Hand-over note, visit to a badge and medal workshop

They fill the recesses of badges, medals and nameplates by hand, in up to six colours, and glue on some days. They want a floor-standing, two-station vision dispensing machine: an operator loads one station while the other runs, and parts lie at random. Similar workshops buy from our catalogue, so I expect 120 machines a year.

**Work**
- All six colours must reach at least 270 x 320 mm on each station.
- Pieces are up to 15 mm thick, some under 1 mm. A full station weighs 100 N.
- Dots must land within 0.2 mm, at 200 dots a second. Traverse at 750 mm/s or faster.
- At least 0.4 litre of each colour on board. The paints contain ketones and esters.
- Dispensing tips are standard Luer (ISO 80369-7). For glue, two 30 cc syringe barrels, 25 to 26 mm outside, ride with the head. Head payload is 1 kg.

**Site**
- The bay is 2.0 m wide and 1.8 m deep, with 2.1 m headroom, everything included with doors shut.
- The goods lift allows 850 kg. They roll machines about themselves, and the floor is uneven.
- Loading height is 700 to 860 mm.
- Supply is 220 V, 50 Hz, 1.5 kW, and shop air at 5 to 7 bar. The room is ventilated.

**Money**
Factory cost should stay under about 12,000 euros, with nothing set aside for tooling.

**Our means**
We have turning, machining, welding, sheet work, sawing, painting, wiring and assembly in house. Outside we can call on foundries, moulders, extruders, forges, plating and heat-treatment shops, stone and rubber suppliers, printing bureaus, circuit-board makers and the motion-parts dealers.

---

**Who moves, and who stands still**

The operator's hands are at one station while the head works at the other. A travelling bridge over two fixed stations would sweep past those hands and carry all its mass in Y. I let the bridge stand and give each station its own Y slide. A parked table is then still while it is loaded.

Six colours through one valve would mean flushing at every change, so six valves stand side by side at 25 mm pitch. The outer ones are 62.5 mm from the head's middle. The tables are 300 mm wide with centres 520 mm apart, so their outer edges lie 410 mm from the middle. For every valve to reach them the head must go 472.5 mm each way. I also want to purge all six into a tray beyond the left table, which takes 510 mm, so X gets 1020 mm. A second tray lies between the tables.

Y gets 360 mm. The needles then cover the first 355 mm of a 400 mm work area. Two of the four camera marks sit in the strip behind.

**What holds 0.2 mm**

A welded steel base would need stress relief and then milling over its whole 1.2 x 0.9 m top. The cost aim decides against it: I buy a lapped marble plate, 1240 x 860 x 70 mm, with inserts and dowel bushes bonded in. At 2.7 kg/dm³ it weighs 201 kg, which the lift allows. It rests on four pads on 60 mm square bearers. The four levelling feet are adjusted until all pads bear, and only then is the stone bolted.

The bridge is a 100 x 200 x 8 mm steel tube on two short 100 mm square columns. After welding and stress relief, its six front pads and two feet are milled square to each other. Two dowels in slots square it to the Y rails and leave its span free. The X base is 20 mm ground aluminium plate on those pads. Rails lie against dowels, so a replaced rail returns to its line.

One camera looks down on each table from the canopy. A single camera on the head would have to stop painting to look. A field of 340 x 500 mm on 20 megapixels gives pixels of about 0.09 mm. The canopy stands on the sheet-metal deck and not on the stone, so it can shift. Each picture is therefore placed by four marks in the corners of the table's work area.

**Screws and motors**

A toothed belt is cheaper for X but stretches over a metre, so all axes get ball screws. With a 25 mm lead, X runs at 833 mm/s and 2000 rpm. A 10 mm lead would need 5000 rpm from a 3000 rpm motor. A plain 25 mm rod, 1148 mm long, fixed at one end and supported at the other, whirls near 3600 rpm (15.4 x √(E/ρ) x d/4 / L²). The thread root lowers that, but leaves room.

I estimate 15.5 kg for carriage, head and payload. With coupling and rotor, the turning screw counts as about another 24 kg. At 10 m/s² that takes 395 N. The 400 W motor gives 287 N rated and 860 N peak, enough for ramps under 0.1 s. In braking, friction helps: 2π x 3.8 N m / 0.025 m = 955 N, so X stops in 39.5 x 0.833² / (2 x 955), about 14 mm. The limit switch trips 1.5 mm past the stroke and the buffer lies at 22 mm.

Each Y slide has a 16 x 20 mm screw. An estimated 8.5 kg of table, 10.2 kg of work and 6.5 kg for screw, coupling and rotor need 252 N at 10 m/s², against 359 N rated. X and both Y axes use the same type of motor and bracket, which serves the cost.

Z has 40 mm of stroke, a 12 x 5 mm screw and a 100 W motor. A ball screw runs back under load, so this motor has a brake. Four kilograms need 79 N at 10 m/s² upward, plus about 150 N to spin up screw, coupling and rotor, against 362 N rated. The needles hang about 215 mm in front of the Z rails. With all 4 kg out there, the moment is 4 x 20 x 0.215 = 17 N m, or about 170 N on each of four guide blocks 50 mm apart.

**A valve for 200 dots a second**

Each dot has 5 ms. Long air hoses would use that up, so each solenoid screws directly onto its valve. Air lifts a 12 mm piston by 0.5 mm. Less the 3 mm striker, its area is 106 mm², which gives 53 N at 5 bar. The spring holds 25 N shut and 31 N open. The carbide striker closes on a carbide seat. Wetted O-rings are FFKM, because ketones and esters swell NBR; NBR stays on the air piston. A weep hole between paint seal and air seal shows a leak.

The bodies are turned in aluminium and stainless steel. A knurled ring raises or lowers each valve 1 mm a turn, and a brass-tipped screw locks it. The Luer tip changes by hand under a knurled nut. At the foot of the stroke the needles stand 0.15 mm above the table, so they reach the thinnest badge.

**Keeping hands and paint out**

The hood hides the bridge. Two bellows close its window, and the head stands out between them. Tables enter a slot 19 mm above their surface. If a table ended behind its work area, its rear edge would slide under the hood and shear a finger. A 120 mm tail keeps that edge inside at every position. Folded covers keep paint off the Y screws; with the table off, they draw out forwards for greasing.

**Made without tools**

At 120 a year no mould pays. Cabinet, deck and hood are 1.5 and 2 mm sheet, laser-cut, folded and powder-coated. The deck top is polished 304, since solvent gets wiped over it. The frame is sawn tube. Tables, saddles and carriage are ground tooling plate, which saves facing. The two syringe clips are printed in nylon.

Motion parts, pots, controls and most of the electronics are bought; the small board that switches the six solenoids is our own. Drives and computer sit on one plate wired on the bench, with two filtered fans blowing up over them. Hoses and cables reach the head through a drag chain above the beam. Six 0.5 litre pots hang outside the left wall, away from the electrics.

Assembly runs upward: frame, electrics, stone with Y slides, bridge, deck and tables, X and Z, hood, valves, doors. A rear hatch opens the bay behind the electrics.

**Check against the brief**

- Field: met, 300 x 355 mm for every valve on both tables. The last 45 mm of each work area is out of reach.
- Loading one station while the other runs: missed. The axes allow it, but head and tables move unguarded, with one stop button at the right front. This is the weakest point: each station must get its own light curtain, a fixed screen at its outer side and, toward the other station, an interlocked screen that shuts across the head's path for loading. A hand inside then holds only its own table still and the head away, but stops all motion while that screen is open; the curtains' distance has to be worked out from the stopping time.
- Thickness: met, 19 mm. Table load of 100 N: met, about 0.05 mm of sag with all of it in the middle.
- Parts lying at random: to be tested on the workshop's own pieces, with the camera over each table.
- Placing within 0.2 mm: missed on thick pieces unless the picture is corrected for their height. The marks lie at table level; a face 15 mm higher, 250 mm off the axis of a camera about 1 m up, appears 15 x 250 / 1000, nearly 4 mm, too far out. The controller must be given the thickness and take this out; the rest is to be tested. Dot rate: to be tested; I estimate a 4 ms cycle.
- Traverse: met, 833 mm/s on X and Y. Payload of 1 kg: met; even on top of the 4 kg it adds only 20 N to Z's 229 N, against 362 N rated.
- Colours: met, six of 0.5 litre. Ketones and esters: to be tested on the chosen paints. Luer tips: met by the cone, 4 mm at its end with a 6% taper. The tip nut passes hubs only up to 6.2 mm, so the workshop's tips must be measured before release, and the nut bored wider or split if theirs are thicker. Glue barrels: missed. Both are held, but no air or glue line to them is laid yet. Each needs regulated air from the carriage and a tube to a valve, which then gives up its colour; the flow of glue has to be tested.
- Bay: met without the guards and extraction, about 1820 x 1625 x 1880 mm with pots, hoses, knobs and cord. Whether the curtains at their distance, the screens, and the extraction's fan and duct fit in the space left must still be checked.
- Mass: to be checked by weighing. I estimate 750 kg without the guards and extraction; the lift allows 850 kg. Standing on an uneven floor: met by the feet, which screw out 25 mm, or in 20 mm before the castors touch.
- Rolling: met, with about 190 kg on each castor on a flat floor. On an uneven one two diagonal castors may carry half the machine each: 375 kg, or 425 kg if guards and extraction bring it to the lift's limit. That would overload a 300 kg castor, so these are rated 500 kg. They sit on 12 mm plates. With the wheel turned inward and the end rail's weld carrying all, 425 kg x 9.81 x 113 mm bends an 8 mm plate to about 245 MPa, past the steel's 235, and a 12 mm one to about 109.
- Loading height: met, 777 mm.
- Power: met as a running average without the extraction fan. With one table parked, three motors at rated torque and top speed give 680 W at their shafts; computer, monitor and 24 V supply take 305 W. That leaves about 500 W for losses and that fan, whose draw must still be checked.
- Air: met; the valves open at 5 bar, with 53 N against the spring's 31 N.
- Cost: not costed. Bought stone, a common motor type, ground plate and tool-free sheet serve it.

Two more weak spots remain. The lower Z switch trips 1.5 mm past the stroke, so a needle touches the table first and bends. The controller must therefore take its zero from the upper switch and refuse any Z target below the foot of the stroke; a wrong zero can still bend a needle. Solvent vapour is left to the room's ventilation. It is flammable and harmful to breathe, and the cabinet fans can draw it in, so tables, trays and pots must get extraction to the outside, sized for the paints' solvent, and its failure must stop the machine and cut its power.

The model that follows lacks all the changes called for here. It must not be released without them, and the cost sum must include them.

design.py (build123d, millimetres) builds the pieces and their assembly, and ends with product, the parts list, where each made piece names the folder of its shop programs. Its other words: bodies: what moves as one, the first standing still; joins: how the copies of a body hold; joints: a tree, each at 0 in the pose drawn; after: joints that move first; holds_by: the pair that keeps a setting, or hand, or load; stops: copies that meet at the end of a range; loops: pins that close a linkage; couples: gears, screws, belts and cables; springs: their two ends; cables: drawn only; order: each copy with the way it comes from, and how far; show: about six seconds of the product at work; along: threaded on before the wire is fixed; slings: cloth or cord fast to two bodies; carries: the load of its use; yearly: how many are made in a year; spec: the ratings, loads, sizes and flows of such a product; drives: what moves each axis; tools: tool points with their payload; unit: two parts of one bought reducer or screw. Part 1 of 5:

FILE: design.py
"""Dual-station vision paint and glue dispenser: two Y tables under a fixed bridge that carries X, Z and six needle valves."""
import math
from contextlib import contextmanager
from dataclasses import dataclass
from types import SimpleNamespace as Sizes

from build123d import *


# ---------------------------------------------------------------- sizes
# x = 0 is the machine's middle, y = 0 the deck's front edge. A pair is a span, from and to.
WIDTH, DEPTH, HEIGHT = 1605, 1550, 1880
SIDE = WIDTH / 2
CORNER_R = 100  # front corners of deck and canopy
THIN, THICK = 1.5, 2  # sheet; the inside radius of a bend is one thickness

# Frame and cabinet
FRAME_X, FRAME_Y, FRAME_Z = 783, (27, 1527), (125, 657)
LEG, LEG_WALL, LEG_Z = 60, 4, 125
TUBE, TUBE_WALL, TAPPED_WALL, TUBE_R = 40, 3, 4, 5
FOOT_PLATE_T, FOOT_D, FOOT_STUD, FOOT_H = 20, 135, 20, 150
CASTOR_X, CASTOR_IN, CASTOR_H, CASTOR_WHEEL, CASTOR_TRAIL, CASTOR_SWIVEL = 610, 125, 110, 75, 28, 35
CASTOR_Z, CASTOR_PLATE, CASTOR_PLATE_T, CASTOR_PITCH = 130, (200, 150), 12, (90, 74)
BEARER_Y, PAD_X, PAD, PAD_T, BOLT_ACCESS = (400, 950), 500, 50, 5, 22
FLOOR_LAP, FLOOR_RAIL_Y = 18, (355, 950)
DOORWAY_X, DOORWAY_Z, DOOR_GAP, DOOR_T = (27, 680), (176, 606), 3, 24
PIVOT_IN, PIVOT_D, PIVOT_L, PIVOT_SPACER, DOOR_SWING = 12, 6, 10, 6, 100  # a door stands on a spacer, and has its end play at the top
STAY, STAY_POST, STAY_SCREW = (16, 3), 20, (4, 7.5)  # the screw's shoulder and thread
STAY_ON_DOOR, STAY_ON_RAIL = (-150, 2), (-250, 24)  # from the right door's pivot
FRONT_EAR = (110, 7)  # the cabinet's front drops at both corners
LATCH_X, LATCH, LATCH_CUT, LATCH_SHAFT_Z, LATCH_DEEP = 80, (33, 90), (26, 80), 22, 42.3
DOOR_PAD = (50, 24, 4)
FAN, FAN_T, FAN_PITCH, FAN_X, FAN_Y, FAN_FILTER_T = 120, 25, 105, (-475, 475), 270, 10  # in the floor, under drives and computer
GLAND_AT, ISOLATOR_AT, AIR_UNIT_AT, BOND_AT = (-620, 230), (-620, 600), (600, 400), (-520, 300)  # on the back
AIR_BOSS, COIL_AT, COIL_GLAND_UP = (38, 14), (27, 65, 47), 110  # on the air unit
HATCH, HATCH_LAP = (880, 380), 20  # the way into the rear bay
VENT, VENT_PITCH, VENT_X, VENT_ROWS = (6, 90), 14, (-300, 300), 200

# Deck
DECK_Z, WING_X, SLOPE_Y, SLOPE_ANGLE = 765, 630, 165, 14
SKIRT_Z, SKIRT_JOINT_Y, APRON_Y = DECK_Z - THIN, 215, 255
SKIRT_FOOT, SKIRT_SHELF, LIP = 50, 135, 20  # flanges
STRIP_X, STRIP_Z, STRIP_LAP = (-603, 3), (674, 749), 10
STRIP_H, STRIP_FLANGE = 99, 12  # both long edges are folded back, to carry the buttons beyond the screws
CHANNELS, CHANNEL_PITCH, KNOB_Z, PURGE_Z, USB_AT, LIGHT_SWITCH_AT = 6, 102, 727, 696, (-402, 714), (-300, 714)
DRAWER_X, DRAWER_Z, DRAWER_GAP, PULL, PULL_Z = (29, 606), (666, 747), 2, (102, 22), 719
DRAWER_DEEP, DRAWER_WALL, DRAWER_TRAVEL, RUNNER_T, RUNNER_H, RUNNER_Z, RUNNER_HOLES = 200, 66, 140, 13, 35, 704, (60, 180)
PARTITION_X, PARTITION_Y, DECK_WALL_X, DECK_PORT = (32, 603), (34, 206), 624, (-110, 700)
HAND_HOLE, HAND_HOLES = (190, 110), ((-495, 130), (-105, 130))
BUTTON_X, BUTTON_DOWN, STOP_X, STOP_DOWN = (-748, -710, -672), 55, 708, 80  # down the slope from its crease
KEYBOARD, KEYBOARD_AT, KEY_PITCH = (440, 135, 16), (-109, 78), 19
MOUSE_PAD, MOUSE_PAD_AT, MOUSE_AT, MOUSE_TURN = (264, 150, 2), (288, 81), (310, 85), 50
PAINT_PORT, AIR_PORT, GROMMET_HOLE, GROMMET_BORE = (1010, 715), (960, 1490), 40, 32  # (y, z) on the left wall
AIR_LANE, AIR_RISE_GAP = 6, 25  # the pots' air tubes run side by side, and rise this far behind a table at its rear buffer

# Bed, tables and bridge
BED, BED_Y, BED_Z = (1240, 860, 70), 655, 667
TABLE, TABLE_X, TABLE_FRONT, TABLE_Z, TABLE_GAP = (300, 400, 10), 260, 165, 777, 1
TABLE_TAIL, MARK_D, MARK_IN = 120, 2.5, 12
WORKTOP_X, WORKTOP_BACK = 650, 815
POST_Y, SIDE_POST_X, MIDDLE_POST_X = (290, 760), (440, 600), 80
TRAY, TRAY_RIM, TRAY_T, TRAY_X = (176, 162, 20), 10, 1, (-520, 0)  # EN 631 size GN 1/6
SADDLE, CHEEK_T, CHEEK_PITCH, CHEEK_HOLE, TABLE_SINK = (170, TABLE[0]), 8, (48, 291), 3.6, 3.2
WAY_COVER_W, WAY_COVER_Y, WAY_COVER_Z, STAND_W = 282, (256, 1000), 764, 240
COLUMN, COLUMN_X, BEAM, BEAM_WALL, BEAM_R = 100, 540, (1300, 100, 200), 8, 12
COLUMN_FOOT, COLUMN_PITCH, COLUMN_PIN, COLUMN_SLOT_L = (148, 210, 13), (116, 160), (8, 24), 10
BEAM_PAD, BEAM_PAD_PITCH, SKIM = (40, 150, 10), (190, 110), 2  # pads and feet lose SKIM on the mill once the bridge is welded
X_BASE_X, X_BASE_W, X_BASE_T, X_AXIS_Z = (-660, 680), 260, 20, 990

# Hood and canopy
HOOD_Y, PANEL_Y, PILLAR_X = 660, 840, 729
SLOT_X, SLOT_Z, PLUG_AT, PLUG_HOLE = 657, 796, (694, 801), 14
WINDOW_X, WINDOW_Z, LEDGE_Z = 705, (866, 1193), (1235, 1264)
GUSSET_Z, GUSSET_Y, CANOPY_Z = 1586, 110, (1660, 1812)
TOP_BOX_X, TOP_BOX_Y = 647, (215, 515)
HOOD_FOOT, HOOD_BOLT_Y, BACK_SCREW_Z = 40, (720, 980, 1240, 1500), (820, 1130, 1440, 1750)
SCREEN, SCREEN_Z, MONITOR, VESA = (656, 362), 1473, (672, 400, 40), 100  # VESA MIS-D 100, M4
STRAP_W, STRAP_X, STRAP_SCREW_X = 130, 345, 362
READOUT_X, READOUT_PITCH, READOUT_Z, READOUT = -560, 52.5, 1560, (31, 31)
DIAL_X, METER_Z, METER, LAMP_Z, GAUGE_Z, GAUGE_D, DIMMER_Z = 409, 1605, (56, 32), 1542, 1486, 54, 1423
BELLOWS_Y, BELLOWS_Z, BELLOWS_FRAME, PLEATS, CLOTH_T, CLOTH_PLAY = (662, 682), (860, 1199), 12, 42, 0.5, 1.5
CABLE_HOLE = (80, 30, 15)
LIGHT, LIGHT_RIM, CAMERA, CAMERA_Z, CAMERA_HOLE = 360, 20, (44, 29, 60), 1790, 70
CAMERA_RAIL_GAP, RJ45, PLUG_OUT = 120, (11.7, 8), (20, 11)
C_MOUNT = 25.4  # 1"-32 UN
RACK_Z, RACK_W, POT_D, POT_X, POT_Y, POT_PITCH = 1232, 110, 64, -868, 940, 80
POT_ENDS, COCK_Z, RELIEF_AT, RELIEF_THREAD = (-216, 48), -191, (21, 0, 29), (8, 5)  # from the rack

# Head
HEAD_X, NOZZLE_Y, VALVE_Z, VALVE_PITCH = -23, 520, 878, 25
HEAD_COVER_W, HEAD_COVER_Z, HEAD_COVER_T, HEAD_CHAMFER = 236, (870, 1187), 3, 24
COMB_W, COMB_Z, COMB_T, COMB_PITCH, COMB_HOLE_Z = 204, (1104, 1184), 10, 18, 1169
CLIP_X, CLIP_SCREW_X, CLIP_Z, CLIP_H, CLIP_T = 127, 76, 1126, 42, 8
CLIP_BORE, CLIP_MOUTH = 24.5, 23  # grips a 30 cc syringe barrel of 25 to 26
STANDOFF_L, STANDOFF_X, STANDOFF_Z = 80, 93, (945, 1126)
CARRIAGE_W, CARRIAGE_Z, Z_PLATE = 230, (875, 1195), (90, 150)
HEAD_PLATE_Y, HEAD_PLATE_Z, ARM_T, ARM_PITCH = (556, 566), (945, 1080), 6, 60
BAR_W, BAR_Z, BAR_FRONT, BAR_SCREW_X, AIR_TUBE, PAINT_TUBE, AIR_TUBE_BACK = 162, (962, 974), 16, (-50, 0, 50), 6, 4, 21
BANK, BANK_X, BANK_Z = (54, 60, 30), 58, 1160
COMB_BUSH, BAR_BUSH = (16, 14), (7.8, 6.4)  # hole and bore
AIR_BOW, AIR_ARCH_R, LEAD_LOOP_R = 30, 70, 20  # slack for the Z stroke: the air tubes bow forward, the solenoids' leads lie in an S
SOLENOID, SOLENOID_UP, SOLENOID_NECK, JUNCTION = (16, 50, 23), 12, 7, (32, 36, 18)
JUNCTION_X, JUNCTION_Z, JUNCTION_PITCH = 54, 1059, (16, 21)  # two groups of four screw heads on the head plate
CHAIN_Y, CHAIN_W, CHAIN_H, CHAIN_R, CHAIN_STRAIGHT, CHAIN_ARM_X, BRACKET_T = 915, 90, 16, 56, 640, 100, 3
CHAIN_ARM_W, CHAIN_ARM_DROP = (140, 40), 56  # at the carriage and at the tip

# Valve, along its axis from the air body's lower end
VALVE_D, VALVE_L, BORE, BORE_Z, AIR_ROOM_D, AIR_ROOM_Z, AIR_PORT_Z = 18, 110, 12, 32, 9, 25, 28
BORE_TOP, BORE_LEAD_IN, GLAND_LEAD_IN = 75, 1.5, 0.6  # cones of 18 and 27 degrees ease the O-rings in
PORT_SEAT_Y, PORT_SEAT_W, VENT_D, VENT_Z, WEEP_D, WEEP_Z = 8, 12, 1.5, 79, 1.2, 10.3
CLAMP_FLAT_Y, CLAMP_FLAT_W, RING_D, RING_H, RING_TRAVEL = 8.4, 8, 23, 5, 2
CLAMP_Z, RING_Z = sum(BAR_Z) / 2 - VALVE_Z, BAR_Z[1] - VALVE_Z
BODY_FLATS, NOZZLE_FLATS, CAP_FLATS = (13, 21), (12, 5), (14, 5)  # across, and how long
CAP_THREAD, BODY_THREAD, NOZZLE_THREAD, FINE_PITCH, THREAD_L, RELIEF = 14, 12, 10, 1, 8, 2
FLUID_D, FLUID_L, FLUID_PORT_Z, CHAMBER_D, CHAMBER_Z = 16, 23, -8, 5.2, -3
NOZZLE_D, NOZZLE_BORE, NOSE_D, NOSE_L, NOZZLE_GLAND_Z, TIP_THREAD_L = 14, 2, 8.8, 2.3, (-13.2, -12), 7
SEAT_D, SEAT_L, SEAT_IN, SEAT_BORE, SEAT_PRESS = 5, 5, 3.5, 1.5, 0.02
STRIKER_D, STRIKER_TOP, STEM_HOLE, SEAL_D, SEAL_W, CORD, GUIDE_D, GUIDE_Z = 3, 41, 3.2, 5.5, 2, 1.5, 8, (2, 11)
PISTON_Z, SPIGOT_D, SPIGOT_TOP, LIFT, CAP_H, STROKE_SCREW_L = (33, 43), 4.5, 51, 0.5, 6, 70
SPRING_D, SPRING_WIRE, SPRING_COILS, SPRING_FREE = 7, 1, 4, 11.1  # 11.8 N/mm, 25 N shut; it surges at 2.5 kHz, far above 200 dots a second
SPRING_SLEEVE = (10, 4.3, 50)
SLIP, PISTON_GROOVE, ELBOW_THREAD, ELBOW_OUT, ELBOW_UP = 0.04, 9.5, 3.5, 12, 16
STRIKER_PRESS, PAINT_THREAD_L, PAINT_DRILL_L = 0.03, 6.9, 8.2
LUER_D, LUER_L, LUER_TAPER, LUER_IN, HUB_FLANGE = 4, 7.5, 0.06, 5, (7.8, 1)  # Luer cone and hub, ISO 80369-7
HUB_D, HUB_L, NEEDLE_D, NEEDLE_BORE, NEEDLE_L = 6, 17, 0.8, 0.5, 6.35  # 21 gauge x 1/4 inch
TIP_NUT_D, TIP_NUT_L, TIP_NUT_LIP, TIP_NUT_THREAD_L = 13, 10.5, 1.5, 7
SPRING_L = VALVE_L - THREAD_L - SPRING_SLEEVE[2] - PISTON_Z[1]
SEAT_Z = NOZZLE_GLAND_Z[0] - SEAT_IN + SEAT_L
COLLAR_Z = -FLUID_L - NOZZLE_FLATS[1]
LUER_Z = COLLAR_Z - TIP_THREAD_L - LUER_L
HUB_Z = LUER_Z + LUER_IN
TIP_Z = HUB_Z - HUB_L - NEEDLE_L  # 0.15 above the table at the foot of the Z stroke
TIP_NUT_Z = HUB_Z - HUB_FLANGE[1] - TIP_NUT_LIP

# Electrics, (x, z) on the mounting plate
GEAR_PLATE_X, GEAR_PLATE_Y, GEAR_Z, GEAR_SCREW_X = 660, BEARER_Y[0] - LEG / 2 - THICK, 390, (-600, -200, 200, 600)
DRIVE, DRIVE_X = (42, 160, 135), (-600, -540, -480, -420)
DIN_X, DIN_L = -220, 280
MODULES = {"Breaker": ((36, 82, 75), -320), "Contactor": ((45, 82, 90), -270), "Safety relay": ((23, 100, 115), -225),
    "Terminal row": ((60, 76, 50), -175), "Light controller": ((36, 90, 70), -120)}
FILTER, FILTER_X, SUPPLY, SUPPLY_X, PC, PC_X = (50, 85, 40), -30, (97, 159, 30), 80, (260, 180, 120), 490
BOARD, BOARD_X, BOARD_PITCH, BOARD_LIFT = (130, 80, 1.6), 245, (120, 70), 10
BOARD_PLUGS = {"J1": (-45, -31), "J2": (25, -31), "J3": (-25, 31), "J4": (35, 31)}  # supply, inputs, left and right solenoids
WIRE_SLOT, WIRE_SLOT_X, WIRE_SLOT_Z, AIR_SLOT_Z = (290, 40, 10), (-500, -190, 170, 490), 200, 520
MANIFOLD, MANIFOLD_AT = (150, 24, 24), (-300, 150)
EARTH_BAR, EARTH_AT, EARTH_WAYS, EARTH_PITCH = (220, 10, 10), (-220, 300), 18, 11
FLOOR_BOND, DECK_BOND, BEAM_BOND, HOOD_BOND, DOOR_BOND = (-250, 600), (-648, 1420), (-400, 960), (1420, 900), (620, 290)

# Panel parts. Round ones: thread, depth behind the panel's face, and the head's profile as (diameter, height)
BEZEL, BARREL_L, DISPLAY_DEEP, USB, GAUGE_THREAD, STOP_GUARD = 2, 12, 30, (21, 13), 42, 58
CONTROLS = {"Regulator": (12, 50, [(18, 0), (18, 4), (24, 4), (23, 22), (20, 24)]),
            "Purge button": (22, 36, [(30, 0), (30, 2), (27, 4), (19, 4), (19, 6)]),
            "Light switch": (12, 22, [(14, 0), (14, 2), (9, 2), (9, 6)]),
            "Start button": (22, 40, [(29, 0), (29, 4), (26, 12)]),
            "Stop button": (22, 47, [(29, 0), (29, 11), (18, 11), (18, 20), (30, 20), (30, 29), (22, 33)]),
            "Power lamp": (22, 40, [(29, 0), (29, 5), (22, 6), (20, 12), (12, 14)]),
            "Air gauge": (GAUGE_THREAD, 34, [(GAUGE_D, 0), (GAUGE_D, 5), (GAUGE_D - 5, 8), (GAUGE_D - 10, 8), (GAUGE_D - 10, 3)]),
            "Dimmer": (12, 22, [(20, 0), (20, 2), (13, 2), (12, 15)]),
            "Isolator": (22, 55, [(60, 0), (60, 4), (44, 6), (44, 10)])}

# Fasteners: coarse pitch, clearance hole, head of ISO 4762, stock lengths, nuts across flats and high
PITCH = {3: 0.5, 4: 0.7, 5: 0.8, 6: 1, 8: 1.25, 10: 1.5, 12: 1.75, 20: 2.5}
CLEAR = {3: 3.4, 4: 4.5, 5: 5.5, 6: 6.6, 8: 9, 10: 11, 12: 13.5}
HEAD = {3: 5.5, 4: 7, 5: 8.5, 6: 10, 8: 13, 10: 16, 12: 18}
LENGTHS = (6, 8, 10, 12, 16, 20, 25, 30, 35, 40, 45, 50, 60, 70, 80, 90)
NUT = {4: (7, 3.2), 5: (8, 4.7), 20: (30, 18)}
CLINCH_HOLE, CLINCH_BODY, CLINCH_SHANK = {3: 4.2, 4: 5.4}, {3: (6.35, 1.5), 4: (7.87, 2)}, 1.38  # self-clinching nuts, type SP, shank code 2
KEY = {3: 2.5, 4: 3, 5: 4, 6: 5, 8: 6, 10: 8, 12: 10}
TOOTH_WASHER_T, TAG_T, TAG_L = 0.6, 1, 20
DOWEL_FIT = 0.02  # a dowel's hole is reamed so much under its size in the base, and so much over in the piece that it locates
NUT_PLATE = (40, 20, 8)  # tapped M5, welded behind thin sheet

# The valves' set screws, with brass tips
SET_SCREW_BRASS_D = 5  # thread, major diameter
SET_SCREW_BRASS_L = 8  # length with the tip
SET_SCREW_BRASS_PITCH = 0.8  # thread pitch, coarse
SET_SCREW_BRASS_KEY = 2.5  # hexagon socket, across flats
SET_SCREW_BRASS_SOCKET = 3  # socket depth
SET_SCREW_BRASS_TIP = 2.4  # tip diameter
SET_SCREW_BRASS_OUT = 1.2  # how far the tip stands out
SET_SCREW_BRASS_IN = 1.1  # how deep the tip sits in the screw

UP, DOWN, LEFT, RIGHT, FRONT, BACK = (0, 0, 1), (0, 0, -1), (-1, 0, 0), (1, 0, 0), (0, -1, 0), (0, 1, 0)
SIDES = (-1, 1)
CUT = Mode.SUBTRACT
LOW, HIGH = (Align.CENTER, Align.CENTER, Align.MIN), (Align.CENTER, Align.CENTER, Align.MAX)


def mid(span):
    return sum(span) / 2


def size(span):
    return abs(span[1] - span[0])


def about(length, centre=0):
    return centre - length / 2, centre + length / 2


def row(count, pitch, centre=0):
    return [centre + (k - (count - 1) / 2) * pitch for k in range(count)]


def four(a, b, centre=(0, 0)):
    return [(u, v) for u in about(a, centre[0]) for v in about(b, centre[1])]


# In a slide's own frame x runs from mid-stroke toward the motor, and z rises from the rails' seat.
# Guides, screws, bearings and servos of the four slides
GUIDE_20 = Sizes(w=20, h=17.5, waist=14.6, pitch=60, bolt=5, hole=6, head=9.5, sink=8.5, top=30, gap=4.6, block=(77.5, 44), steel=50.5,
    holes=(36, 32), deep=6, rail_grams=2.21, grams=300)
GUIDE_15 = Sizes(w=15, h=15, waist=11, pitch=60, bolt=4, hole=4.5, head=7.5, sink=5.3, top=28, gap=4.3, block=(61.4, 34), steel=39.4, holes=(26, 26),
    deep=5, rail_grams=1.45, grams=180)
GUIDE_12 = Sizes(w=12, h=8, waist=10, pitch=25, bolt=3, hole=3.5, head=6, sink=4.5, top=13, gap=3, block=(34.7, 27), steel=21.7, holes=(15, 20),
    deep=3.5, rail_grams=0.65, grams=34)
SCREW_25 = Sizes(d=25, lead=25, nut_d=47, nut_l=58, flange_d=74, flange_t=12, flat=56, pcd=60, angle=30, bolt=6, end_d=14, end_l=20, grams=620)
SCREW_16 = Sizes(d=16, lead=20, nut_d=28, nut_l=56, flange_d=48, flange_t=10, flat=40, pcd=38, angle=45, bolt=5, end_d=10, end_l=20, grams=230)
SCREW_12 = Sizes(d=12, lead=5, nut_d=24, nut_l=32, flange_d=40, flange_t=10, flat=30, pcd=32, angle=45, bolt=4, end_d=6, end_l=12, grams=120)
BEARING_20 = Sizes(bore=20, d=42, w=12, ring=27, fixed="7004", floating="6004", groove=(19, 1.2), cap=40, cap_bolt=4, grams=68)
BEARING_12 = Sizes(bore=12, d=28, w=8, ring=17, fixed="7001", floating="6001", groove=(11.5, 1), cap=28, cap_bolt=4, grams=22)
BEARING_8 = Sizes(bore=8, d=22, w=7, ring=12, fixed="708", floating="608", groove=(7.6, 0.8), cap=22, cap_bolt=3, grams=12)
SERVO_400 = Sizes(watts=400, rated=1.27, peak=3.8, flange=60, spigot=50, pcd=70, bolt=5, shaft=14, shaft_l=30, length=110, height=36, bracket_t=15,
    coupling=34, grams=1300)
SERVO_100 = Sizes(watts=100, rated=0.32, peak=0.95, flange=40, spigot=30, pcd=46, bolt=4, shaft=8, shaft_l=25, length=110, height=22, bracket_t=12,
    coupling=19, grams=700)
BUFFER_T, SEAT_LIP, CAP_T, LOCK_NUT_L, SHAFT_GAP, SERVO_FLANGE_T, SHOULDER_H, LEAD_IN = 10, 3, 4, 16, 4, 6, 17, 0.5
DOWEL_5 = Sizes(d=5, length=12, pitch=28, proud=3)  # two under each block and bracket; those that a rail lies against stand less proud
DOWEL_3 = Sizes(d=3, length=8, pitch=20, proud=2)
TRIP = 1.5
NUT_FLOAT = 0.4  # a ball nut centres itself in its housing; its flange is tightened with the slide run up to the fixed bearing
CAP_NIP = 0.5  # the fixed bearings stand this far out of their block, so that the cap clamps them
SENSOR, SENSOR_GAP, SENSOR_PITCH, SCREW_EFFICIENCY = (30, 18, 14), 2, 16, 0.9


@dataclass
class Slide:
    name: str
    guide: Sizes
    screw: Sizes
    bearing: Sizes
    servo: Sizes
    dowel: Sizes
    stroke: float
    overtravel: float  # from each end of the rated stroke to its buffer
    speed: float
    rail_l: float
    rail_gap: float
    pin_pitch: float  # of the dowels along a rail
    block_gap: float
    boss: float  # from the screw's axis to the top of a bearing block
    root: float  # radius between a block's boss and its feet
    plate_t: float

    def __post_init__(self):
        guide, screw, servo = self.guide, self.screw, self.servo
        self.height = servo.height
        self.under = self.height + self.boss + 2  # the moving plate's underside
        self.top = self.under + self.plate_t
        self.face = (self.stroke + screw.nut_l) / 2 + self.overtravel + BUFFER_T  # the bearing blocks' inner faces
        self.shoulder = self.face + SEAT_LIP
        self.fixed_t, self.tail_t = SEAT_LIP + 2 * self.bearing.w - CAP_NIP, SEAT_LIP + self.bearing.w + 4
        self.cap = self.shoulder + 2 * self.bearing.w
        self.journal_end = self.cap + LOCK_NUT_L + 1
        self.tip = self.journal_end + screw.end_l
        self.flange = self.tip + SHAFT_GAP + servo.shaft_l
        self.feet = 2 * (self.boss + self.root) + math.ceil(HEAD[screw.bolt]) + 1
        self.bracket_feet = servo.flange + 2 * self.root + math.ceil(HEAD[servo.bolt]) + 3
        self.housing_l = screw.nut_l - screw.flange_t - 1
        self.housing_x = screw.flange_t + (self.housing_l - screw.nut_l) / 2
        self.housing_pitch = (self.housing_l - 3 * screw.bolt, screw.pcd + 2 * screw.bolt + 2)
        self.flange_holes = four(screw.pcd * math.cos(math.radians(screw.angle)), screw.pcd * math.sin(math.radians(screw.angle)))
        self.motor_holes = four(servo.pcd / math.sqrt(2), servo.pcd / math.sqrt(2))
        self.rail_row = row(int((self.rail_l - guide.w) // guide.pitch) + 1, guide.pitch)
        self.rail_holes = [(u, v) for v in about(self.rail_gap) for u in self.rail_row]
        self.blocks = four(self.block_gap, self.rail_gap)
        self.block_holes = [p for centre in self.blocks for p in four(*guide.holes, centre)]
        self.block_screw = max(n for n in LENGTHS if n < self.top - guide.top)
        self.block_sink = self.top - guide.top + guide.bolt - self.block_screw
        self.housing_holes = four(*self.housing_pitch, (self.housing_x, 0))
        self.foot_holes = [(u, v) for u in (self.face + self.fixed_t / 2, -self.face - self.tail_t / 2) for v in about(self.feet)]
        self.bracket_holes = [(self.flange - servo.bracket_t / 2, v) for v in about(self.bracket_feet)]
        beside = (self.rail_gap + guide.block[1] + SENSOR[1]) / 2 + SENSOR_GAP
        ends = about(self.stroke + 2 * TRIP + self.block_gap + guide.steel)
        self.sensors = [(u, beside) for u in ends]
        self.sensor_holes = [(u, v) for centre, v in self.sensors for u in about(SENSOR_PITCH, centre)]
        self.base_taps = [(guide.bolt, self.rail_holes), (screw.bolt, self.foot_holes), (servo.bolt, self.bracket_holes), (3, self.sensor_holes)]
        block_pins = [(u, v) for u, _ in (self.foot_holes + self.bracket_holes)[::2] for v in about(self.dowel.pitch)]
        pin_row = row(int(self.rail_l // self.pin_pitch) + 1, self.pin_pitch)
        rail_pins = [(u, v - (guide.w + self.dowel.d) / 2) for v in about(self.rail_gap) for u in pin_row]
        self.base_pins = [(self.dowel.length / 2, block_pins), (self.dowel.length - self.dowel.proud, rail_pins)]  # by how deep they sit

    def thrust(self, torque):
        return round(2000 * math.pi * torque * SCREW_EFFICIENCY / self.screw.lead)


X = Slide("X", GUIDE_20, SCREW_25, BEARING_20, SERVO_400, DOWEL_5, stroke=1020, overtravel=22, speed=833,
    rail_l=1300, rail_gap=170, pin_pitch=300, block_gap=150, boss=28, root=4.5, plate_t=15)
Y = Slide("Y", GUIDE_15, SCREW_16, BEARING_12, SERVO_400, DOWEL_5, stroke=360, overtravel=16, speed=833,
    rail_l=560, rail_gap=160, pin_pitch=240, block_gap=100, boss=20, root=4.5, plate_t=15)
Z = Slide("Z", GUIDE_12, SCREW_12, BEARING_8, SERVO_100, DOWEL_3, stroke=40, overtravel=3, speed=200,
    rail_l=145, rail_gap=84, pin_pitch=100, block_gap=50, boss=15, root=3.5, plate_t=10)

# Sizes that follow
CARRIAGE_Y = BELLOWS_Y[0] + STANDOFF_L
X_BASE_Y = CARRIAGE_Y + X.top
BEAM_Y = X_BASE_Y + X_BASE_T + BEAM_PAD[2] + BEAM[1] / 2
BEAM_Z = about(BEAM[2], X_AXIS_Z)
COLUMN_L = BEAM_Z[0] - BED_Z - COLUMN_FOOT[2]
TABLE_Y = TABLE_FRONT + TABLE[1] / 2
AIR_RISE_Y = TABLE_FRONT + TABLE[1] + TABLE_TAIL + Y.stroke + Y.overtravel + AIR_RISE_GAP + (CHANNELS - 1) * AIR_LANE  # the hindmost tube
POST_L = TABLE_Z - TABLE[2] - BED_Z
BEARER_Z = BED_Z - BED[2] - PAD_T - LEG / 2
LEG_L, CROSS_L, ALONG_L, DOOR_POST_L = FRAME_Z[1] - LEG_Z, 2 * (FRAME_X - LEG), size(FRAME_Y) - 2 * LEG, size(FRAME_Z) - 2 * TUBE
RAIL_Z = (FRAME_Z[0] + TUBE / 2, FRAME_Z[1] - TUBE / 2)
FLOOR_Z = FRAME_Z[0] + TUBE + THIN
DECK_BASE_Z = FRAME_Z[1] + THICK
DOOR = (size(DOORWAY_X) - 2 * DOOR_GAP, size(DOORWAY_Z) - 2 * DOOR_GAP)
DOOR_Y = FRAME_Y[0] - THIN
PIVOT_X, PIVOT_Y = DOORWAY_X[1] - DOOR_GAP - PIVOT_IN, DOOR_Y + PIVOT_IN
STAY_Z = DOORWAY_Z[1] - DOOR_GAP - THIN - NUT_PLATE[2]
STAY_POST_L = FRAME_Z[1] - TUBE - STAY_Z
CHEEK_H = POST_L - Y.top
Z_PLATE_Z = X_AXIS_Z + Z.stroke / 2
ARM_Y = (HEAD_PLATE_Y[0], CARRIAGE_Y - Z.under)
CHAIN_Z = about(2 * CHAIN_R, BEAM_Z[1] + THICK + CHAIN_H / 2 + CHAIN_R)
CHAIN_TURN = (CHAIN_STRAIGHT + HEAD_X + CHAIN_ARM_X) / 2 + CHAIN_R  # the loop ends 110 short of the right wall at full stroke

# Hole patterns that two pieces share
BACK_PANEL_HOLES = [(x, z) for z in RAIL_Z for x in row(4, 440)]
STRIP_HOLES = four(2 * CHANNEL_PITCH, size(STRIP_Z) + STRIP_LAP, (mid(STRIP_X), mid(STRIP_Z)))
CHANNEL_X = row(CHANNELS, CHANNEL_PITCH, mid(STRIP_X))
READOUTS = [(x, READOUT_Z) for x in row(CHANNELS, READOUT_PITCH, READOUT_X)]
POTS = [(POT_X, y) for y in row(CHANNELS, POT_PITCH, POT_Y)]
RACK_HOLES = [(y, RACK_Z - 22) for y in row(3, 2 * POT_PITCH, POT_Y)]
BED_BOLTS = [(x, y) for x in about(2 * PAD_X) for y in BEARER_Y]
COLUMN_BOLTS = [p for s in SIDES for p in four(*COLUMN_PITCH, (s * COLUMN_X, BEAM_Y))]
COLUMN_PINS = [(s * COLUMN_X, BEAM_Y + COLUMN_PITCH[1] / 2) for s in SIDES]
BEAM_PAD_X = row(6, BEAM_PAD_PITCH[0])
X_BASE_BOLTS = [(u, v) for u in BEAM_PAD_X for v in about(BEAM_PAD_PITCH[1])]
POSTS = {s: [(x, y) for x in ([s * x for x in SIDE_POST_X] if s else about(2 * MIDDLE_POST_X)) for y in POST_Y] for s in (-1, 0, 1)}
STAND_HOLES = four(200, 24)  # in its foot and in its top flange, by turns
WAY_COVER_HOLES = four(200, size(WAY_COVER_Y) - 24, (0, mid(WAY_COVER_Y)))
WAY_COVER_BOLTS = [p for s in SIDES for p in four(200, size(WAY_COVER_Y) + 24, (s * TABLE_X, mid(WAY_COVER_Y)))]
CHEEK_ROW = row(4, CHEEK_PITCH[0])
TABLE_HOLES = [(u, v) for u in CHEEK_ROW for v in about(CHEEK_PITCH[1])]
HATCH_AT = (0, mid(FRAME_Z))
HATCH_HOLES = [(x, z) for x in row(3, (HATCH[0] + HATCH_LAP) / 2) for z in about(HATCH[1] + HATCH_LAP)]
COIL_GLAND_AT = (AIR_UNIT_AT[0] - COIL_AT[0], AIR_UNIT_AT[1] + COIL_GLAND_UP)
FAN_HOLES = four(FAN_PITCH, FAN_PITCH)
HOOD_BOLTS = {s: [(s * (SIDE - HOOD_FOOT + 15), y) for y in HOOD_BOLT_Y] for s in SIDES}
HOOD_BACK_HOLES = {s: [(s * (SIDE - 18), z) for z in BACK_SCREW_Z] for s in SIDES}
TOP_BOX_HOLES = [(x, y) for x in row(3, 560) for y in about(size(TOP_BOX_Y) + 24, mid(TOP_BOX_Y))]
STATIONS = [(s * TABLE_X, TABLE_Y) for s in SIDES]
EYES = [Pos(station) * Rot(0, 0, -90 * s) for s, station in zip(SIDES, STATIONS)]  # a field of 340 x 500, the long side along the table
LIGHT_HOLES = four(LIGHT + LIGHT_RIM, LIGHT - 60)
CAMERA_HOLES = four(20, 14, (0, 48))
CAMERA_FOOT_HOLES = four(CAMERA_RAIL_GAP, 20, (0, 42))
STRAP_HOLES = four(2 * STRAP_SCREW_X, VESA, (0, SCREEN_Z))
TRACK_HOLES = [(x, z) for x in row(3, 680) for z in about(size(BELLOWS_Z) + 26, mid(BELLOWS_Z))]
STANDOFFS = [(x, z) for x in about(2 * STANDOFF_X) for z in STANDOFF_Z]
BELLOWS_HEAD_Z, BELLOWS_END_Z = (HEAD_COVER_Z[0] + 8, COMB_Z[0] - 12), (BELLOWS_Z[0] + 11, BELLOWS_Z[1] - 11)
VALVE_X = row(CHANNELS, VALVE_PITCH)
AIR_TUBE_X = [x - math.copysign(7.5, x) for x in VALVE_X]
CLIP_HOLES = four(2 * CLIP_SCREW_X, 24, (0, CLIP_Z))
BANK_HOLES = [(x, -BANK[1] / 2 + 6) for x in about(40)]
CHAIN_ARM_HOLES = four(CHAIN_ARM_W[0] - 20, 22, (CHAIN_ARM_X - CHAIN_ARM_W[0] / 2, CARRIAGE_Z[1] - 25))
CHAIN_FOOT_HOLES = [(-15, y) for y in about(40)]
JUNCTIONS = [(s * JUNCTION_X, JUNCTION_Z) for s in SIDES]
JUNCTION_HOLES = [p for centre in JUNCTIONS for p in four(*JUNCTION_PITCH, centre)]
EARTH_BAR_HOLES = [(x, EARTH_AT[1]) for x in about(EARTH_BAR[0] - 10, EARTH_AT[0])]
ARM_HOLES = four(size(ARM_Y) - Z.plate_t, ARM_PITCH)
DIN_HOLES = [(x, GEAR_Z) for x in about(DIN_L - 20, DIN_X)]
CASES = [*((DRIVE, x) for x in DRIVE_X), (FILTER, FILTER_X), (SUPPLY, SUPPLY_X), (PC, PC_X)]
MANIFOLD_HOLES = [(x, 0) for x in about(MANIFOLD[0] - 12)]
AIR_UNIT_HOLES = [(x, 40) for x in about(60)]


# ---------------------------------------------------------------- features
def on(way, level, points):
    """Places on a face that looks along way and lies at that level; a point is (x, y), (x, z) or (y, z)."""
    k = [abs(c) for c in way].index(1)
    return [Plane((*p[:k], level, *p[k:]), x_dir=BACK if k == 0 else RIGHT, z_dir=way).location for p in points]


def block(xs, ys, zs, mode=Mode.ADD):
    with Locations((mid(xs), mid(ys), mid(zs))):
        Box(size(xs), size(ys), size(zs), mode=mode)


def disc(d, zs, mode=Mode.ADD, at=(0, 0)):
    with Locations((*at, mid(zs))):
        Cylinder(d / 2, size(zs), mode=mode)


def prism(axis, sketch, span, mode=Mode.ADD):
    """Extrudes a sketch in (y, z), (x, z) or (x, y) over a span of the third axis."""
    plane = {"x": Plane.YZ.offset(min(span)), "y": Plane.XZ.offset(-max(span)), "z": Plane.XY.offset(min(span))}[axis]
    extrude(plane * sketch, size(span), dir=plane.z_dir, mode=mode)


def outline(*points):
    with BuildSketch() as sketch:
        with BuildLine():
            Polyline(*points, close=True)
        make_face()
    return sketch.sketch


def oblong(w, h, r=0, at=((0, 0),)):
    with BuildSketch() as sketch:
        with Locations(*at):
            if 2 * r == min(w, h):
                SlotOverall(max(w, h), min(w, h), rotation=90 * (h > w))
            elif r:
                RectangleRounded(w, h, r)
            else:
                Rectangle(w, h)
    return sketch.sketch


def opening(us, vs, r=0):
    return oblong(size(us), size(vs), r, [(mid(us), mid(vs))])


def hexagon(flats):
    with BuildSketch() as sketch:
        RegularPolygon(flats / 2, 6, major_radius=False)
    return sketch.sketch


def nosed(back):
    """The plan inside the deck's skirt or the canopy's fascia."""
    with BuildSketch() as sketch:
        add(opening(about(WIDTH - 2 * THICK), (THICK, back)))
        fillet(sketch.vertices().group_by(Axis.Y)[0], CORNER_R - THICK)
    return sketch.sketch


def folded(t, *points, r=None):
    """The section of a folded sheet: one of its faces runs through the points, and the metal lies to the left."""
    r, path = r or t, [Vector(p) for p in points]
    ways = [(b - a).normalized() for a, b in zip(path, path[1:])]
    lefts = [Vector(-way.Y, way.X) for way in ways]
    with BuildSketch() as sketch:
        with BuildLine():
            for depth in (0, t):
                last = path[0] + lefts[0] * depth
                for corner, before, after, left, next_left in zip(path[1:], ways, ways[1:], lefts, lefts[1:]):
                    setback = (r + t * (left.dot(after) > 0)) * math.tan(math.radians(before.get_angle(after)) / 2)
                    start, end = corner - before * setback + left * depth, corner + after * setback + next_left * depth
                    Line(last, start)
                    TangentArc(start, end, tangent=before)
                    last = end
                Line(last, path[-1] + lefts[-1] * depth)
            for k in (0, -1):
                Line(path[k], path[k] + lefts[k] * t)
        make_face()
    return sketch.sketch


def turned(*points, mode=Mode.ADD):
    """Revolves a profile of (diameter, z) about z."""
    revolve(Plane.XZ * outline(*[(d / 2, z) for d, z in points]), Axis.Z, mode=mode)


def drill(places, d, depth):
    with Locations(*places):
        Cylinder(d / 2, depth, align=HIGH, mode=CUT)


def thread_depth(m):
    return math.ceil(2 * m + 1.5 * PITCH[m])


def tap(places, m, depth=None):
    """Blind tapped holes, drilled two pitches deeper than the thread."""
    depth = depth or thread_depth(m)
    drill(places, m - PITCH[m], depth + 2 * PITCH[m])
    drill(places, m, depth)


def counterbore(places, m, depth, sink=None):
    with Locations(*places):
        CounterBoreHole(CLEAR[m] / 2, (HEAD[m] + 1) / 2, sink or m + 1, depth)


def dowel_holes(places, d, sunk, fit):
    """Reamed blind holes, a millimetre deeper than the pins go."""
    drill(places, d + fit, sunk + 1)


def lead_in(builder, d, z):
    """Chamfers the mouth of the bore d at height z."""
    mouth = builder.edges().filter_by(GeomType.CIRCLE).filter_by(lambda e: abs(2 * e.radius - d) < 0.01 and abs(e.arc_center.Z - z) < 0.01)
    chamfer(mouth, LEAD_IN)


# ---------------------------------------------------------------- frame and cabinet
def tube(w, h, wall, length, r=TUBE_R):
    """A length of hollow section along x."""
    prism("x", oblong(w, h, r), about(length))
    prism("x", oblong(w - 2 * wall, h - 2 * wall, r - wall), about(length), CUT)


def vent(w, wall):
    """Lets the air out of a tube that is welded shut."""
    drill(on(BACK, w / 2, [(0, 0)]), 4.2, wall)


def make_leg():
    with BuildPart() as leg:
        tube(LEG, LEG, LEG_WALL, LEG_L)
    return leg.part


def make_foot_plate():
    with BuildPart() as plate:
        extrude(oblong(LEG, LEG, TUBE_R), FOOT_PLATE_T)
        Hole(FOOT_STUD / 2)
    return plate.part


def make_door_rail():
    with BuildPart() as rail:
        tube(TUBE, TUBE, TUBE_WALL, CROSS_L)
        drill(on(UP, TUBE / 2, [(x, PIVOT_Y - FRAME_Y[0] - TUBE / 2) for x in about(2 * PIVOT_X)]), CLEAR[6], TUBE_WALL)
    return rail.part


def make_cross_rail():
    with BuildPart() as rail:
        tube(TUBE, TUBE, TAPPED_WALL, CROSS_L)
        drill(on(BACK, TUBE / 2, [(x, 0) for x, z in BACK_PANEL_HOLES if z == RAIL_Z[0]]), 4, TAPPED_WALL)
    return rail.part


def make_floor_rail():
    with BuildPart() as rail:
        tube(TUBE, TUBE, TAPPED_WALL, 2 * (FRAME_X - TUBE))
        drill(on(UP, TUBE / 2, [(x, 0) for x in GEAR_SCREW_X]), 4, TAPPED_WALL)
    return rail.part


def make_side_rail():
    with BuildPart() as rail:
        tube(TUBE, TUBE, TUBE_WALL, ALONG_L)
        vent(TUBE, TUBE_WALL)
    return rail.part


def make_door_post():
    with BuildPart() as post:
        tube(TUBE, TUBE, TUBE_WALL, DOOR_POST_L)
        vent(TUBE, TUBE_WALL)
    return post.part


def make_side_bearer():
    with BuildPart() as bearer:
        tube(LEG, LEG, LEG_WALL, ALONG_L)
        vent(LEG, LEG_WALL)
    return bearer.part


def make_cross_bearer():
    with BuildPart() as bearer:
        tube(LEG, LEG, LEG_WALL, CROSS_L)
        drill(on(UP, LEG / 2, [(x, 0) for x in about(2 * PAD_X)]), CLEAR[12], LEG_WALL)
        drill(on(DOWN, -LEG / 2, [(x, 0) for x in about(2 * PAD_X)]), BOLT_ACCESS, LEG_WALL)  # the bed's bolts bear on the upper wall
        drill(on(FRONT, -LEG / 2, [(x, 0) for x in GEAR_SCREW_X]), 4, LEG_WALL)
    return bearer.part


def make_castor_plate():
    """Fills a corner between two bottom rails; the origin is that corner."""
    (w, d), notch = CASTOR_PLATE, LEG - TUBE
    with BuildPart() as plate:
        prism("z", outline((notch, 0), (w, 0), (w, d - 20), (w - 20, d), (0, d), (0, notch), (notch, notch)), about(CASTOR_PLATE_T))
        with Locations(*four(*CASTOR_PITCH, (FRAME_X - TUBE - CASTOR_X, CASTOR_IN - TUBE))):
            Hole(8 / 2)
    return plate.part


def make_nut_plate():
    with BuildPart() as plate:
        extrude(oblong(*NUT_PLATE[:2], 2), NUT_PLATE[2])
        Hole(5 / 2)
    return plate.part


def make_cabinet_floor():
    inset = TUBE - FLOOR_LAP
    with BuildPart() as floor:
        with BuildSketch():
            Rectangle(2 * (FRAME_X - inset), size(FRAME_Y) - 2 * inset)
            with GridLocations(2 * FRAME_X, size(FRAME_Y), 2, 2):
                RectangleRounded(2 * LEG + 4, 2 * LEG + 4, 3, mode=CUT)
            with Locations((0, -size(FRAME_Y) / 2)):
                RectangleRounded(TUBE + 12, 2 * TUBE + 12, 3, mode=CUT)
            with Locations(*[(x, FLOOR_RAIL_Y[0] - mid(FRAME_Y)) for x in GEAR_SCREW_X]):
                Circle(CLEAR[6] / 2, mode=CUT)
            with Locations(*[(x, FAN_Y - mid(FRAME_Y)) for x in FAN_X]):
                Circle(FAN / 2 - 3, mode=CUT)
                with Locations(*FAN_HOLES):
                    Circle(CLEAR[4] / 2, mode=CUT)
        extrude(amount=THIN)
    return floor.part


def make_cabinet_front():
    with BuildPart() as front:
        with BuildSketch():
            Rectangle(2 * (FRAME_X + THIN), size(FRAME_Z))
            with Locations(*[(s * (FRAME_X + THIN - FRONT_EAR[0] / 2), -size(FRAME_Z) / 2) for s in SIDES]):
                Rectangle(FRONT_EAR[0], 2 * FRONT_EAR[1])
            with Locations(*[(s * mid(DOORWAY_X), mid(DOORWAY_Z) - mid(FRAME_Z)) for s in SIDES]):
                RectangleRounded(size(DOORWAY_X), size(DOORWAY_Z), 2, mode=CUT)
        extrude(amount=THIN)
    return front.part


def make_cabinet_side():
    with BuildPart() as side:
        extrude(oblong(size(FRAME_Y), size(FRAME_Z)), THIN)
    return side.part


def make_cabinet_back():  # stays on, with the mains and the air supply
    with BuildPart() as back:
        with BuildSketch(Plane.XZ):
            add(opening(about(2 * FRAME_X), (FRAME_Z[0], FRAME_Z[1] - 1), 3))
            with Locations(*BACK_PANEL_HOLES, *[(AIR_UNIT_AT[0] + x, AIR_UNIT_AT[1] + z) for x, z in AIR_UNIT_HOLES]):
                Circle(CLEAR[4] / 2, mode=CUT)
            with Locations(HATCH_AT):
                RectangleRounded(*HATCH, 10, mode=CUT)
                with Locations(*HATCH_HOLES):
                    Circle(CLINCH_HOLE[4] / 2, mode=CUT)
            with Locations(GLAND_AT, COIL_GLAND_AT):
                Circle(20.3 / 2, mode=CUT)
            with Locations(AIR_UNIT_AT):
                Circle((AIR_BOSS[0] + 0.5) / 2, mode=CUT)
            with Locations(ISOLATOR_AT):
                Circle(22.3 / 2, mode=CUT)
        extrude(amount=-THIN)
    return back.part


def vents(*levels):
    return oblong(*VENT, VENT[0] / 2, [(x, z) for centre in VENT_X for x in row(10, VENT_PITCH, centre) for z in levels])


def make_air_hatch():  # closes the rear bay and lets the cooling air out; nothing is wired to it
    with BuildPart() as hatch:
        extrude(oblong(HATCH[0] + 2 * HATCH_LAP, HATCH[1] + 2 * HATCH_LAP, 10), THIN)
        prism("z", vents(*about(VENT_ROWS)), (0, THIN), CUT)
        with Locations(*HATCH_HOLES):
            Hole(CLEAR[4] / 2)
    return hatch.part


def make_door():
    """The right door, face in y = 0; turned upside down it is the left one."""
    (x0, x1), (z0, z1), edge = about(DOOR[0]), about(DOOR[1]), 2 * THIN
    with BuildPart() as door:
        prism("z", folded(THIN, (x0, DOOR_T), (x0, 0), (x1, 0), (x1, DOOR_T)), (z0 + edge, z1 - edge))
        prism("x", folded(THIN, (DOOR_T, z1), (0, z1), (0, z0), (DOOR_T, z0)), (x0 + edge, x1 - edge))
        prism("y", oblong(*LATCH_CUT, 6, [(LATCH_X - mid(DOORWAY_X), 0)]), (0, THIN), CUT)
        drill(on(UP, z1, [(x1 - PIVOT_IN, PIVOT_IN)]), PIVOT_D + 0.3, DOOR[1])
    return door.part


def stay_line(angle):
    """From the stay's screw on the right door, opened so far, to its screw on the frame."""
    return Vector(STAY_ON_RAIL) - Vector(STAY_ON_DOOR).rotate(Axis.Z, angle)


def make_door_stay():  # the end of its slot stops the door, 110 from the pivot
    (w, t), hole, shut, opened = STAY, PIVOT_D + 0.3, stay_line(0).length, stay_line(DOOR_SWING).length
    with BuildPart() as stay:
        extrude(opening((-w / 2, opened + w / 2 + 2), about(w), w / 2), t)
        Hole(hole / 2)
        prism("z", opening((shut - PIVOT_D, opened + PIVOT_D / 2), about(hole), hole / 2), (0, t), CUT)
    return stay.part


def make_stay_post():
    with BuildPart() as post:
        extrude(oblong(STAY_POST, STAY_POST), STAY_POST_L)
        tap(on(DOWN, 0, [(0, 0)]), 5)
    return post.part


def make_door_stop():
    with BuildPart() as stop:
        prism("x", folded(THICK, (0, 36), (0, 0), (LIP, 0)), about(60))
    return stop.part


# ---------------------------------------------------------------- deck: one-off panels are drawn in the machine's frame
def slope_z(y):
    """The underside of a wing over the skirt."""
    return SKIRT_Z - (SLOPE_Y - y) * math.tan(math.radians(SLOPE_ANGLE))


SLOPE = Pos(0, SLOPE_Y, SKIRT_Z) * Rot(SLOPE_ANGLE, 0, 0) * Pos(0, 0, THIN)  # the wings' sloping face, from its crease


def make_deck_base():
    with BuildPart() as base:
        extrude(nosed(SKIRT_JOINT_Y), THICK)
        with Locations(MANIFOLD_AT), Locations(*MANIFOLD_HOLES):
            Hole(CLINCH_HOLE[4] / 2)
        prism("z", oblong(*HAND_HOLE, 20, HAND_HOLES), (0, THICK), CUT)  # from the left door to the back of the control strip
    return base.part


def make_front_skirt():
    raised, arc_x = WING_X - 4, SIDE - CORNER_R
    with BuildPart() as skirt:
        plan = folded(THICK, (0, 0), (SIDE, 0), (SIDE, SKIRT_JOINT_Y), r=CORNER_R - THICK)
        prism("z", plan, (FRAME_Z[1], SKIRT_Z))
        # the top edge falls with the wing, square to the sheet all round the corner
        sections = []
        for angle in range(0, 91, 15):
            out = Vector(math.sin(math.radians(angle)), -math.cos(math.radians(angle)))
            spot = Vector(arc_x, CORNER_R) + out * CORNER_R
            sections.append(Plane(spot + Vector(0, 0, slope_z(spot.Y)), x_dir=out, z_dir=out.cross(Vector(UP))) * opening(about(10), (0, 60)))
        loft(sections, mode=CUT)
        block((raised, arc_x), about(10), (slope_z(0), DECK_Z), CUT)
        prism("x", outline((CORNER_R, slope_z(CORNER_R)), (SLOPE_Y, SKIRT_Z), (CORNER_R, DECK_Z)), about(10, SIDE), CUT)
        block((0, raised), about(10), (SKIRT_Z - 2 * THICK, DECK_Z), CUT)
        prism("x", folded(THICK, (LIP, SKIRT_Z), (0, SKIRT_Z), (0, FRAME_Z[1])), (0, raised))
        mirror(about=Plane.YZ)
        prism("y", opening(STRIP_X, STRIP_Z, 4), (0, THICK), CUT)
        prism("y", oblong(size(DRAWER_X) + 2 * DRAWER_GAP, size(DRAWER_Z) + 2 * DRAWER_GAP, 1, [(mid(DRAWER_X), mid(DRAWER_Z))]), (0, THICK), CUT)
        drill(on(FRONT, 0, STRIP_HOLES), CLEAR[3], THICK)
    return skirt.part

def side_skirt(s):
    with BuildPart() as skirt:
        section = folded(THICK, (SIDE - SKIRT_FOOT, FRAME_Z[1]), (SIDE, FRAME_Z[1]), (SIDE, SKIRT_Z), (SIDE - SKIRT_SHELF, SKIRT_Z))
        prism("y", section, (SKIRT_JOINT_Y, DEPTH - THICK))
        drill(on(UP, SKIRT_Z, HOOD_BOLTS[1]), CLEAR[6], THICK)
        if s < 0:
            drill(on(RIGHT, SIDE, [PAINT_PORT]), GROMMET_HOLE, THICK)
            mirror(about=Plane.YZ, mode=Mode.REPLACE)
    return skirt.part


def make_left_skirt():
    return side_skirt(-1)


def make_right_skirt():
    return side_skirt(1)


def make_rear_skirt():
    with BuildPart() as skirt:
        prism("x", folded(THICK, (DEPTH - SKIRT_FOOT, FRAME_Z[1]), (DEPTH, FRAME_Z[1]), (DEPTH, SKIRT_Z)), about(WIDTH - 2 * SKIRT_FOOT - 2))
        block(about(WIDTH), (DEPTH - THICK, DEPTH), (FRAME_Z[1] + 2 * THICK, SKIRT_Z))
    return skirt.part


def make_partition():  # carries a drawer runner and the apron
    with BuildPart() as partition:
        prism("y", folded(THICK, (LIP, SKIRT_Z), (0, SKIRT_Z), (0, DECK_BASE_Z), (LIP, DECK_BASE_Z)), about(size(PARTITION_Y)))
        drill(on(RIGHT, THICK, [(y, RUNNER_Z) for y in about(size(RUNNER_HOLES))]), CLEAR[4], THICK)
    return partition.part


def make_deck_wall():  # carries the apron's rear edge
    with BuildPart() as wall:
        prism("x", folded(THICK, (PARTITION_Y[1] + 12, SKIRT_Z), (PARTITION_Y[1], SKIRT_Z), (PARTITION_Y[1], DECK_BASE_Z)), about(2 * DECK_WALL_X))
        drill(on(FRONT, PARTITION_Y[1], [DECK_PORT]), GROMMET_HOLE, THICK)
    return wall.part


def make_apron():
    drop = slope_z(0) - 2
    with BuildPart() as apron:
        prism("y", folded(THIN, (WING_X, drop), (WING_X, DECK_Z), (-WING_X, DECK_Z), (-WING_X, drop)), (THICK, APRON_Y))
    return apron.part


def wing(s):
    with BuildPart() as sheet:
        prism("x", folded(THIN, (0, slope_z(0)), (SLOPE_Y, SKIRT_Z), (DEPTH, SKIRT_Z)), (s * WING_X, s * SIDE))
        corner = sheet.edges().filter_by(lambda e: abs(e.length - THIN) < 0.01).sort_by_distance((s * SIDE, 0, slope_z(0)))[0]
        fillet(corner, CORNER_R)
        drill(on(UP, DECK_Z, HOOD_BOLTS[s]), CLEAR[6], THIN)
        if s < 0:
            drill(on(UP, DECK_Z, [DECK_BOND]), CLEAR[5], THIN)
        buttons = [(x, -BUTTON_DOWN) for x in BUTTON_X] if s < 0 else [(STOP_X, -STOP_DOWN)]
        drill([SLOPE * Pos(p) for p in buttons], 22.3, THIN)  # IEC 60947-5-1, 22 mm
    return sheet.part


def make_left_wing():
    return wing(-1)


def make_right_wing():
    return wing(1)


def make_control_strip():
    z0, z1 = about(STRIP_H, mid(STRIP_Z))
    with BuildPart() as strip:
        section = folded(THIN, (STRIP_FLANGE, z1), (0, z1), (0, z0), (STRIP_FLANGE, z0))
        prism("x", section, about(size(STRIP_X) + 2 * STRIP_LAP, mid(STRIP_X)))
        with BuildSketch(Plane.XZ):
            with Locations(*[(x, KNOB_Z) for x in CHANNEL_X], LIGHT_SWITCH_AT):
                Circle(12.3 / 2)
            with Locations(*[(x, PURGE_Z) for x in CHANNEL_X]):
                Circle(22.3 / 2)
            with Locations(USB_AT):
                Rectangle(USB[0] - 2 * BEZEL, USB[1] - 2 * BEZEL)
            with Locations(*STRIP_HOLES):
                Circle(CLINCH_HOLE[3] / 2)
        extrude(amount=-THIN, mode=CUT)
    return strip.part


def make_drawer():
    (x0, x1), (z0, z1), edge = (PARTITION_X[0] + RUNNER_T, PARTITION_X[1] - RUNNER_T), DRAWER_Z, 2 * THIN
    rim = z0 + DRAWER_WALL
    with BuildPart() as drawer:
        prism("y", folded(THIN, (x0, rim), (x0, z0), (x1, z0), (x1, rim)), (edge, DRAWER_DEEP - edge))
        prism("x", folded(THIN, (0, z1), (0, z0), (DRAWER_DEEP, z0), (DRAWER_DEEP, rim)), (x0 + edge, x1 - edge))
        block(DRAWER_X, (0, THIN), (z0 + edge, z1))
        prism("y", oblong(PULL[0] - 2 * BEZEL, PULL[1] - 2 * BEZEL, 0, [(mid(DRAWER_X), PULL_Z)]), (0, THIN), CUT)
        drill(on(RIGHT, x1, [(y, RUNNER_Z) for y in RUNNER_HOLES]), CLEAR[4], x1 - x0)
    return drawer.part


def worktop(s):
    """The fixed plates beside and between the tables."""
    xs = (s * (TABLE_X + TABLE[0] / 2 + TABLE_GAP), s * WORKTOP_X) if s else about(2 * (TABLE_X - TABLE_GAP) - TABLE[0])
    with BuildPart() as plate:
        with BuildSketch():
            add(opening(xs, (TABLE_FRONT, WORKTOP_BACK), 2))
            if s < 1:
                with Locations((TRAY_X[s + 1], NOZZLE_Y)):
                    RectangleRounded(TRAY[0] - 2 * TRAY_RIM + 1, TRAY[1] - 2 * TRAY_RIM + 1, 15, mode=CUT)
        extrude(amount=TABLE[2])
        if s < 1:  # the tray's rim lies flush, under the needles' lowest point
            prism("z", oblong(TRAY[0] + 1, TRAY[1] + 1, 22.5, [(TRAY_X[s + 1], NOZZLE_Y)]), (TABLE[2] - TRAY_T, TABLE[2]), CUT)
        counterbore(on(UP, TABLE[2], POSTS[s]), 5, TABLE[2])
    return plate.part


def make_left_worktop():
    return worktop(-1)


def make_middle_worktop():
    return worktop(0)


def make_right_worktop():
    return worktop(1)


def make_way_cover():
    """Keeps paint and fingers off a Y screw. With the table and the two front screws off, it lifts from its rear pegs and draws out over the apron."""
    (x0, x1), top = about(WAY_COVER_W), WAY_COVER_Z
    with BuildPart() as cover:
        prism("y", folded(THICK, (x1, top - LIP), (x1, top), (x0, top), (x0, top - LIP)), WAY_COVER_Y)
        drill(on(UP, top, WAY_COVER_HOLES[::2]), CLEAR[4], THICK)
        drill(on(UP, top, WAY_COVER_HOLES[1::2]), 8, THICK)  # round the heads of two screws in the rear stand
    return cover.part


def make_cover_stand():
    top = WAY_COVER_Z - THICK
    with BuildPart() as stand:
        prism("x", folded(THIN, (LIP, top), (0, top), (0, BED_Z + THIN), (-LIP, BED_Z + THIN)), about(STAND_W))
        drill(on(UP, BED_Z + THIN, STAND_HOLES[::2]), CLEAR[5], THIN)
        drill(on(UP, top, STAND_HOLES[1::2]), CLINCH_HOLE[4], THIN)
        prism("y", oblong(*CABLE_HOLE, [(0, BED_Z + Y.height)]), (0, THIN), CUT)
    return stand.part


# ---------------------------------------------------------------- hood and canopy
FACE_BACK, HOOD_BACK, ROOF_Z = HOOD_Y + THIN, DEPTH - THIN, CANOPY_Z[1] - THIN


def make_hood_face():
    """The wall round the bellows; its two pillars bend forward as the gussets' undersides."""
    with BuildPart() as face:
        prism("x", folded(THIN, (FACE_BACK, DECK_Z), (FACE_BACK, GUSSET_Z), (GUSSET_Y, CANOPY_Z[0])), about(WIDTH))
        block(about(2 * PILLAR_X), (0, PANEL_Y), (LEDGE_Z[0], CANOPY_Z[1]), CUT)
        with BuildSketch(Plane.XZ.offset(-FACE_BACK)):
            add(opening(about(2 * WINDOW_X), WINDOW_Z, 8))
            add(opening(about(2 * SLOT_X), (DECK_Z - 10, SLOT_Z + 3 * THIN), 1))
            with Locations(*[(s * PLUG_AT[0], PLUG_AT[1]) for s in SIDES]):
                Circle(PLUG_HOLE / 2)
        extrude(amount=THIN, mode=CUT)
        # the edge over the tables is folded back
        prism("x", folded(THIN, (HOOD_Y, SLOT_Z + LIP), (HOOD_Y, SLOT_Z), (HOOD_Y + LIP, SLOT_Z)), about(2 * (SLOT_X - 2 * THIN)))
    return face.part
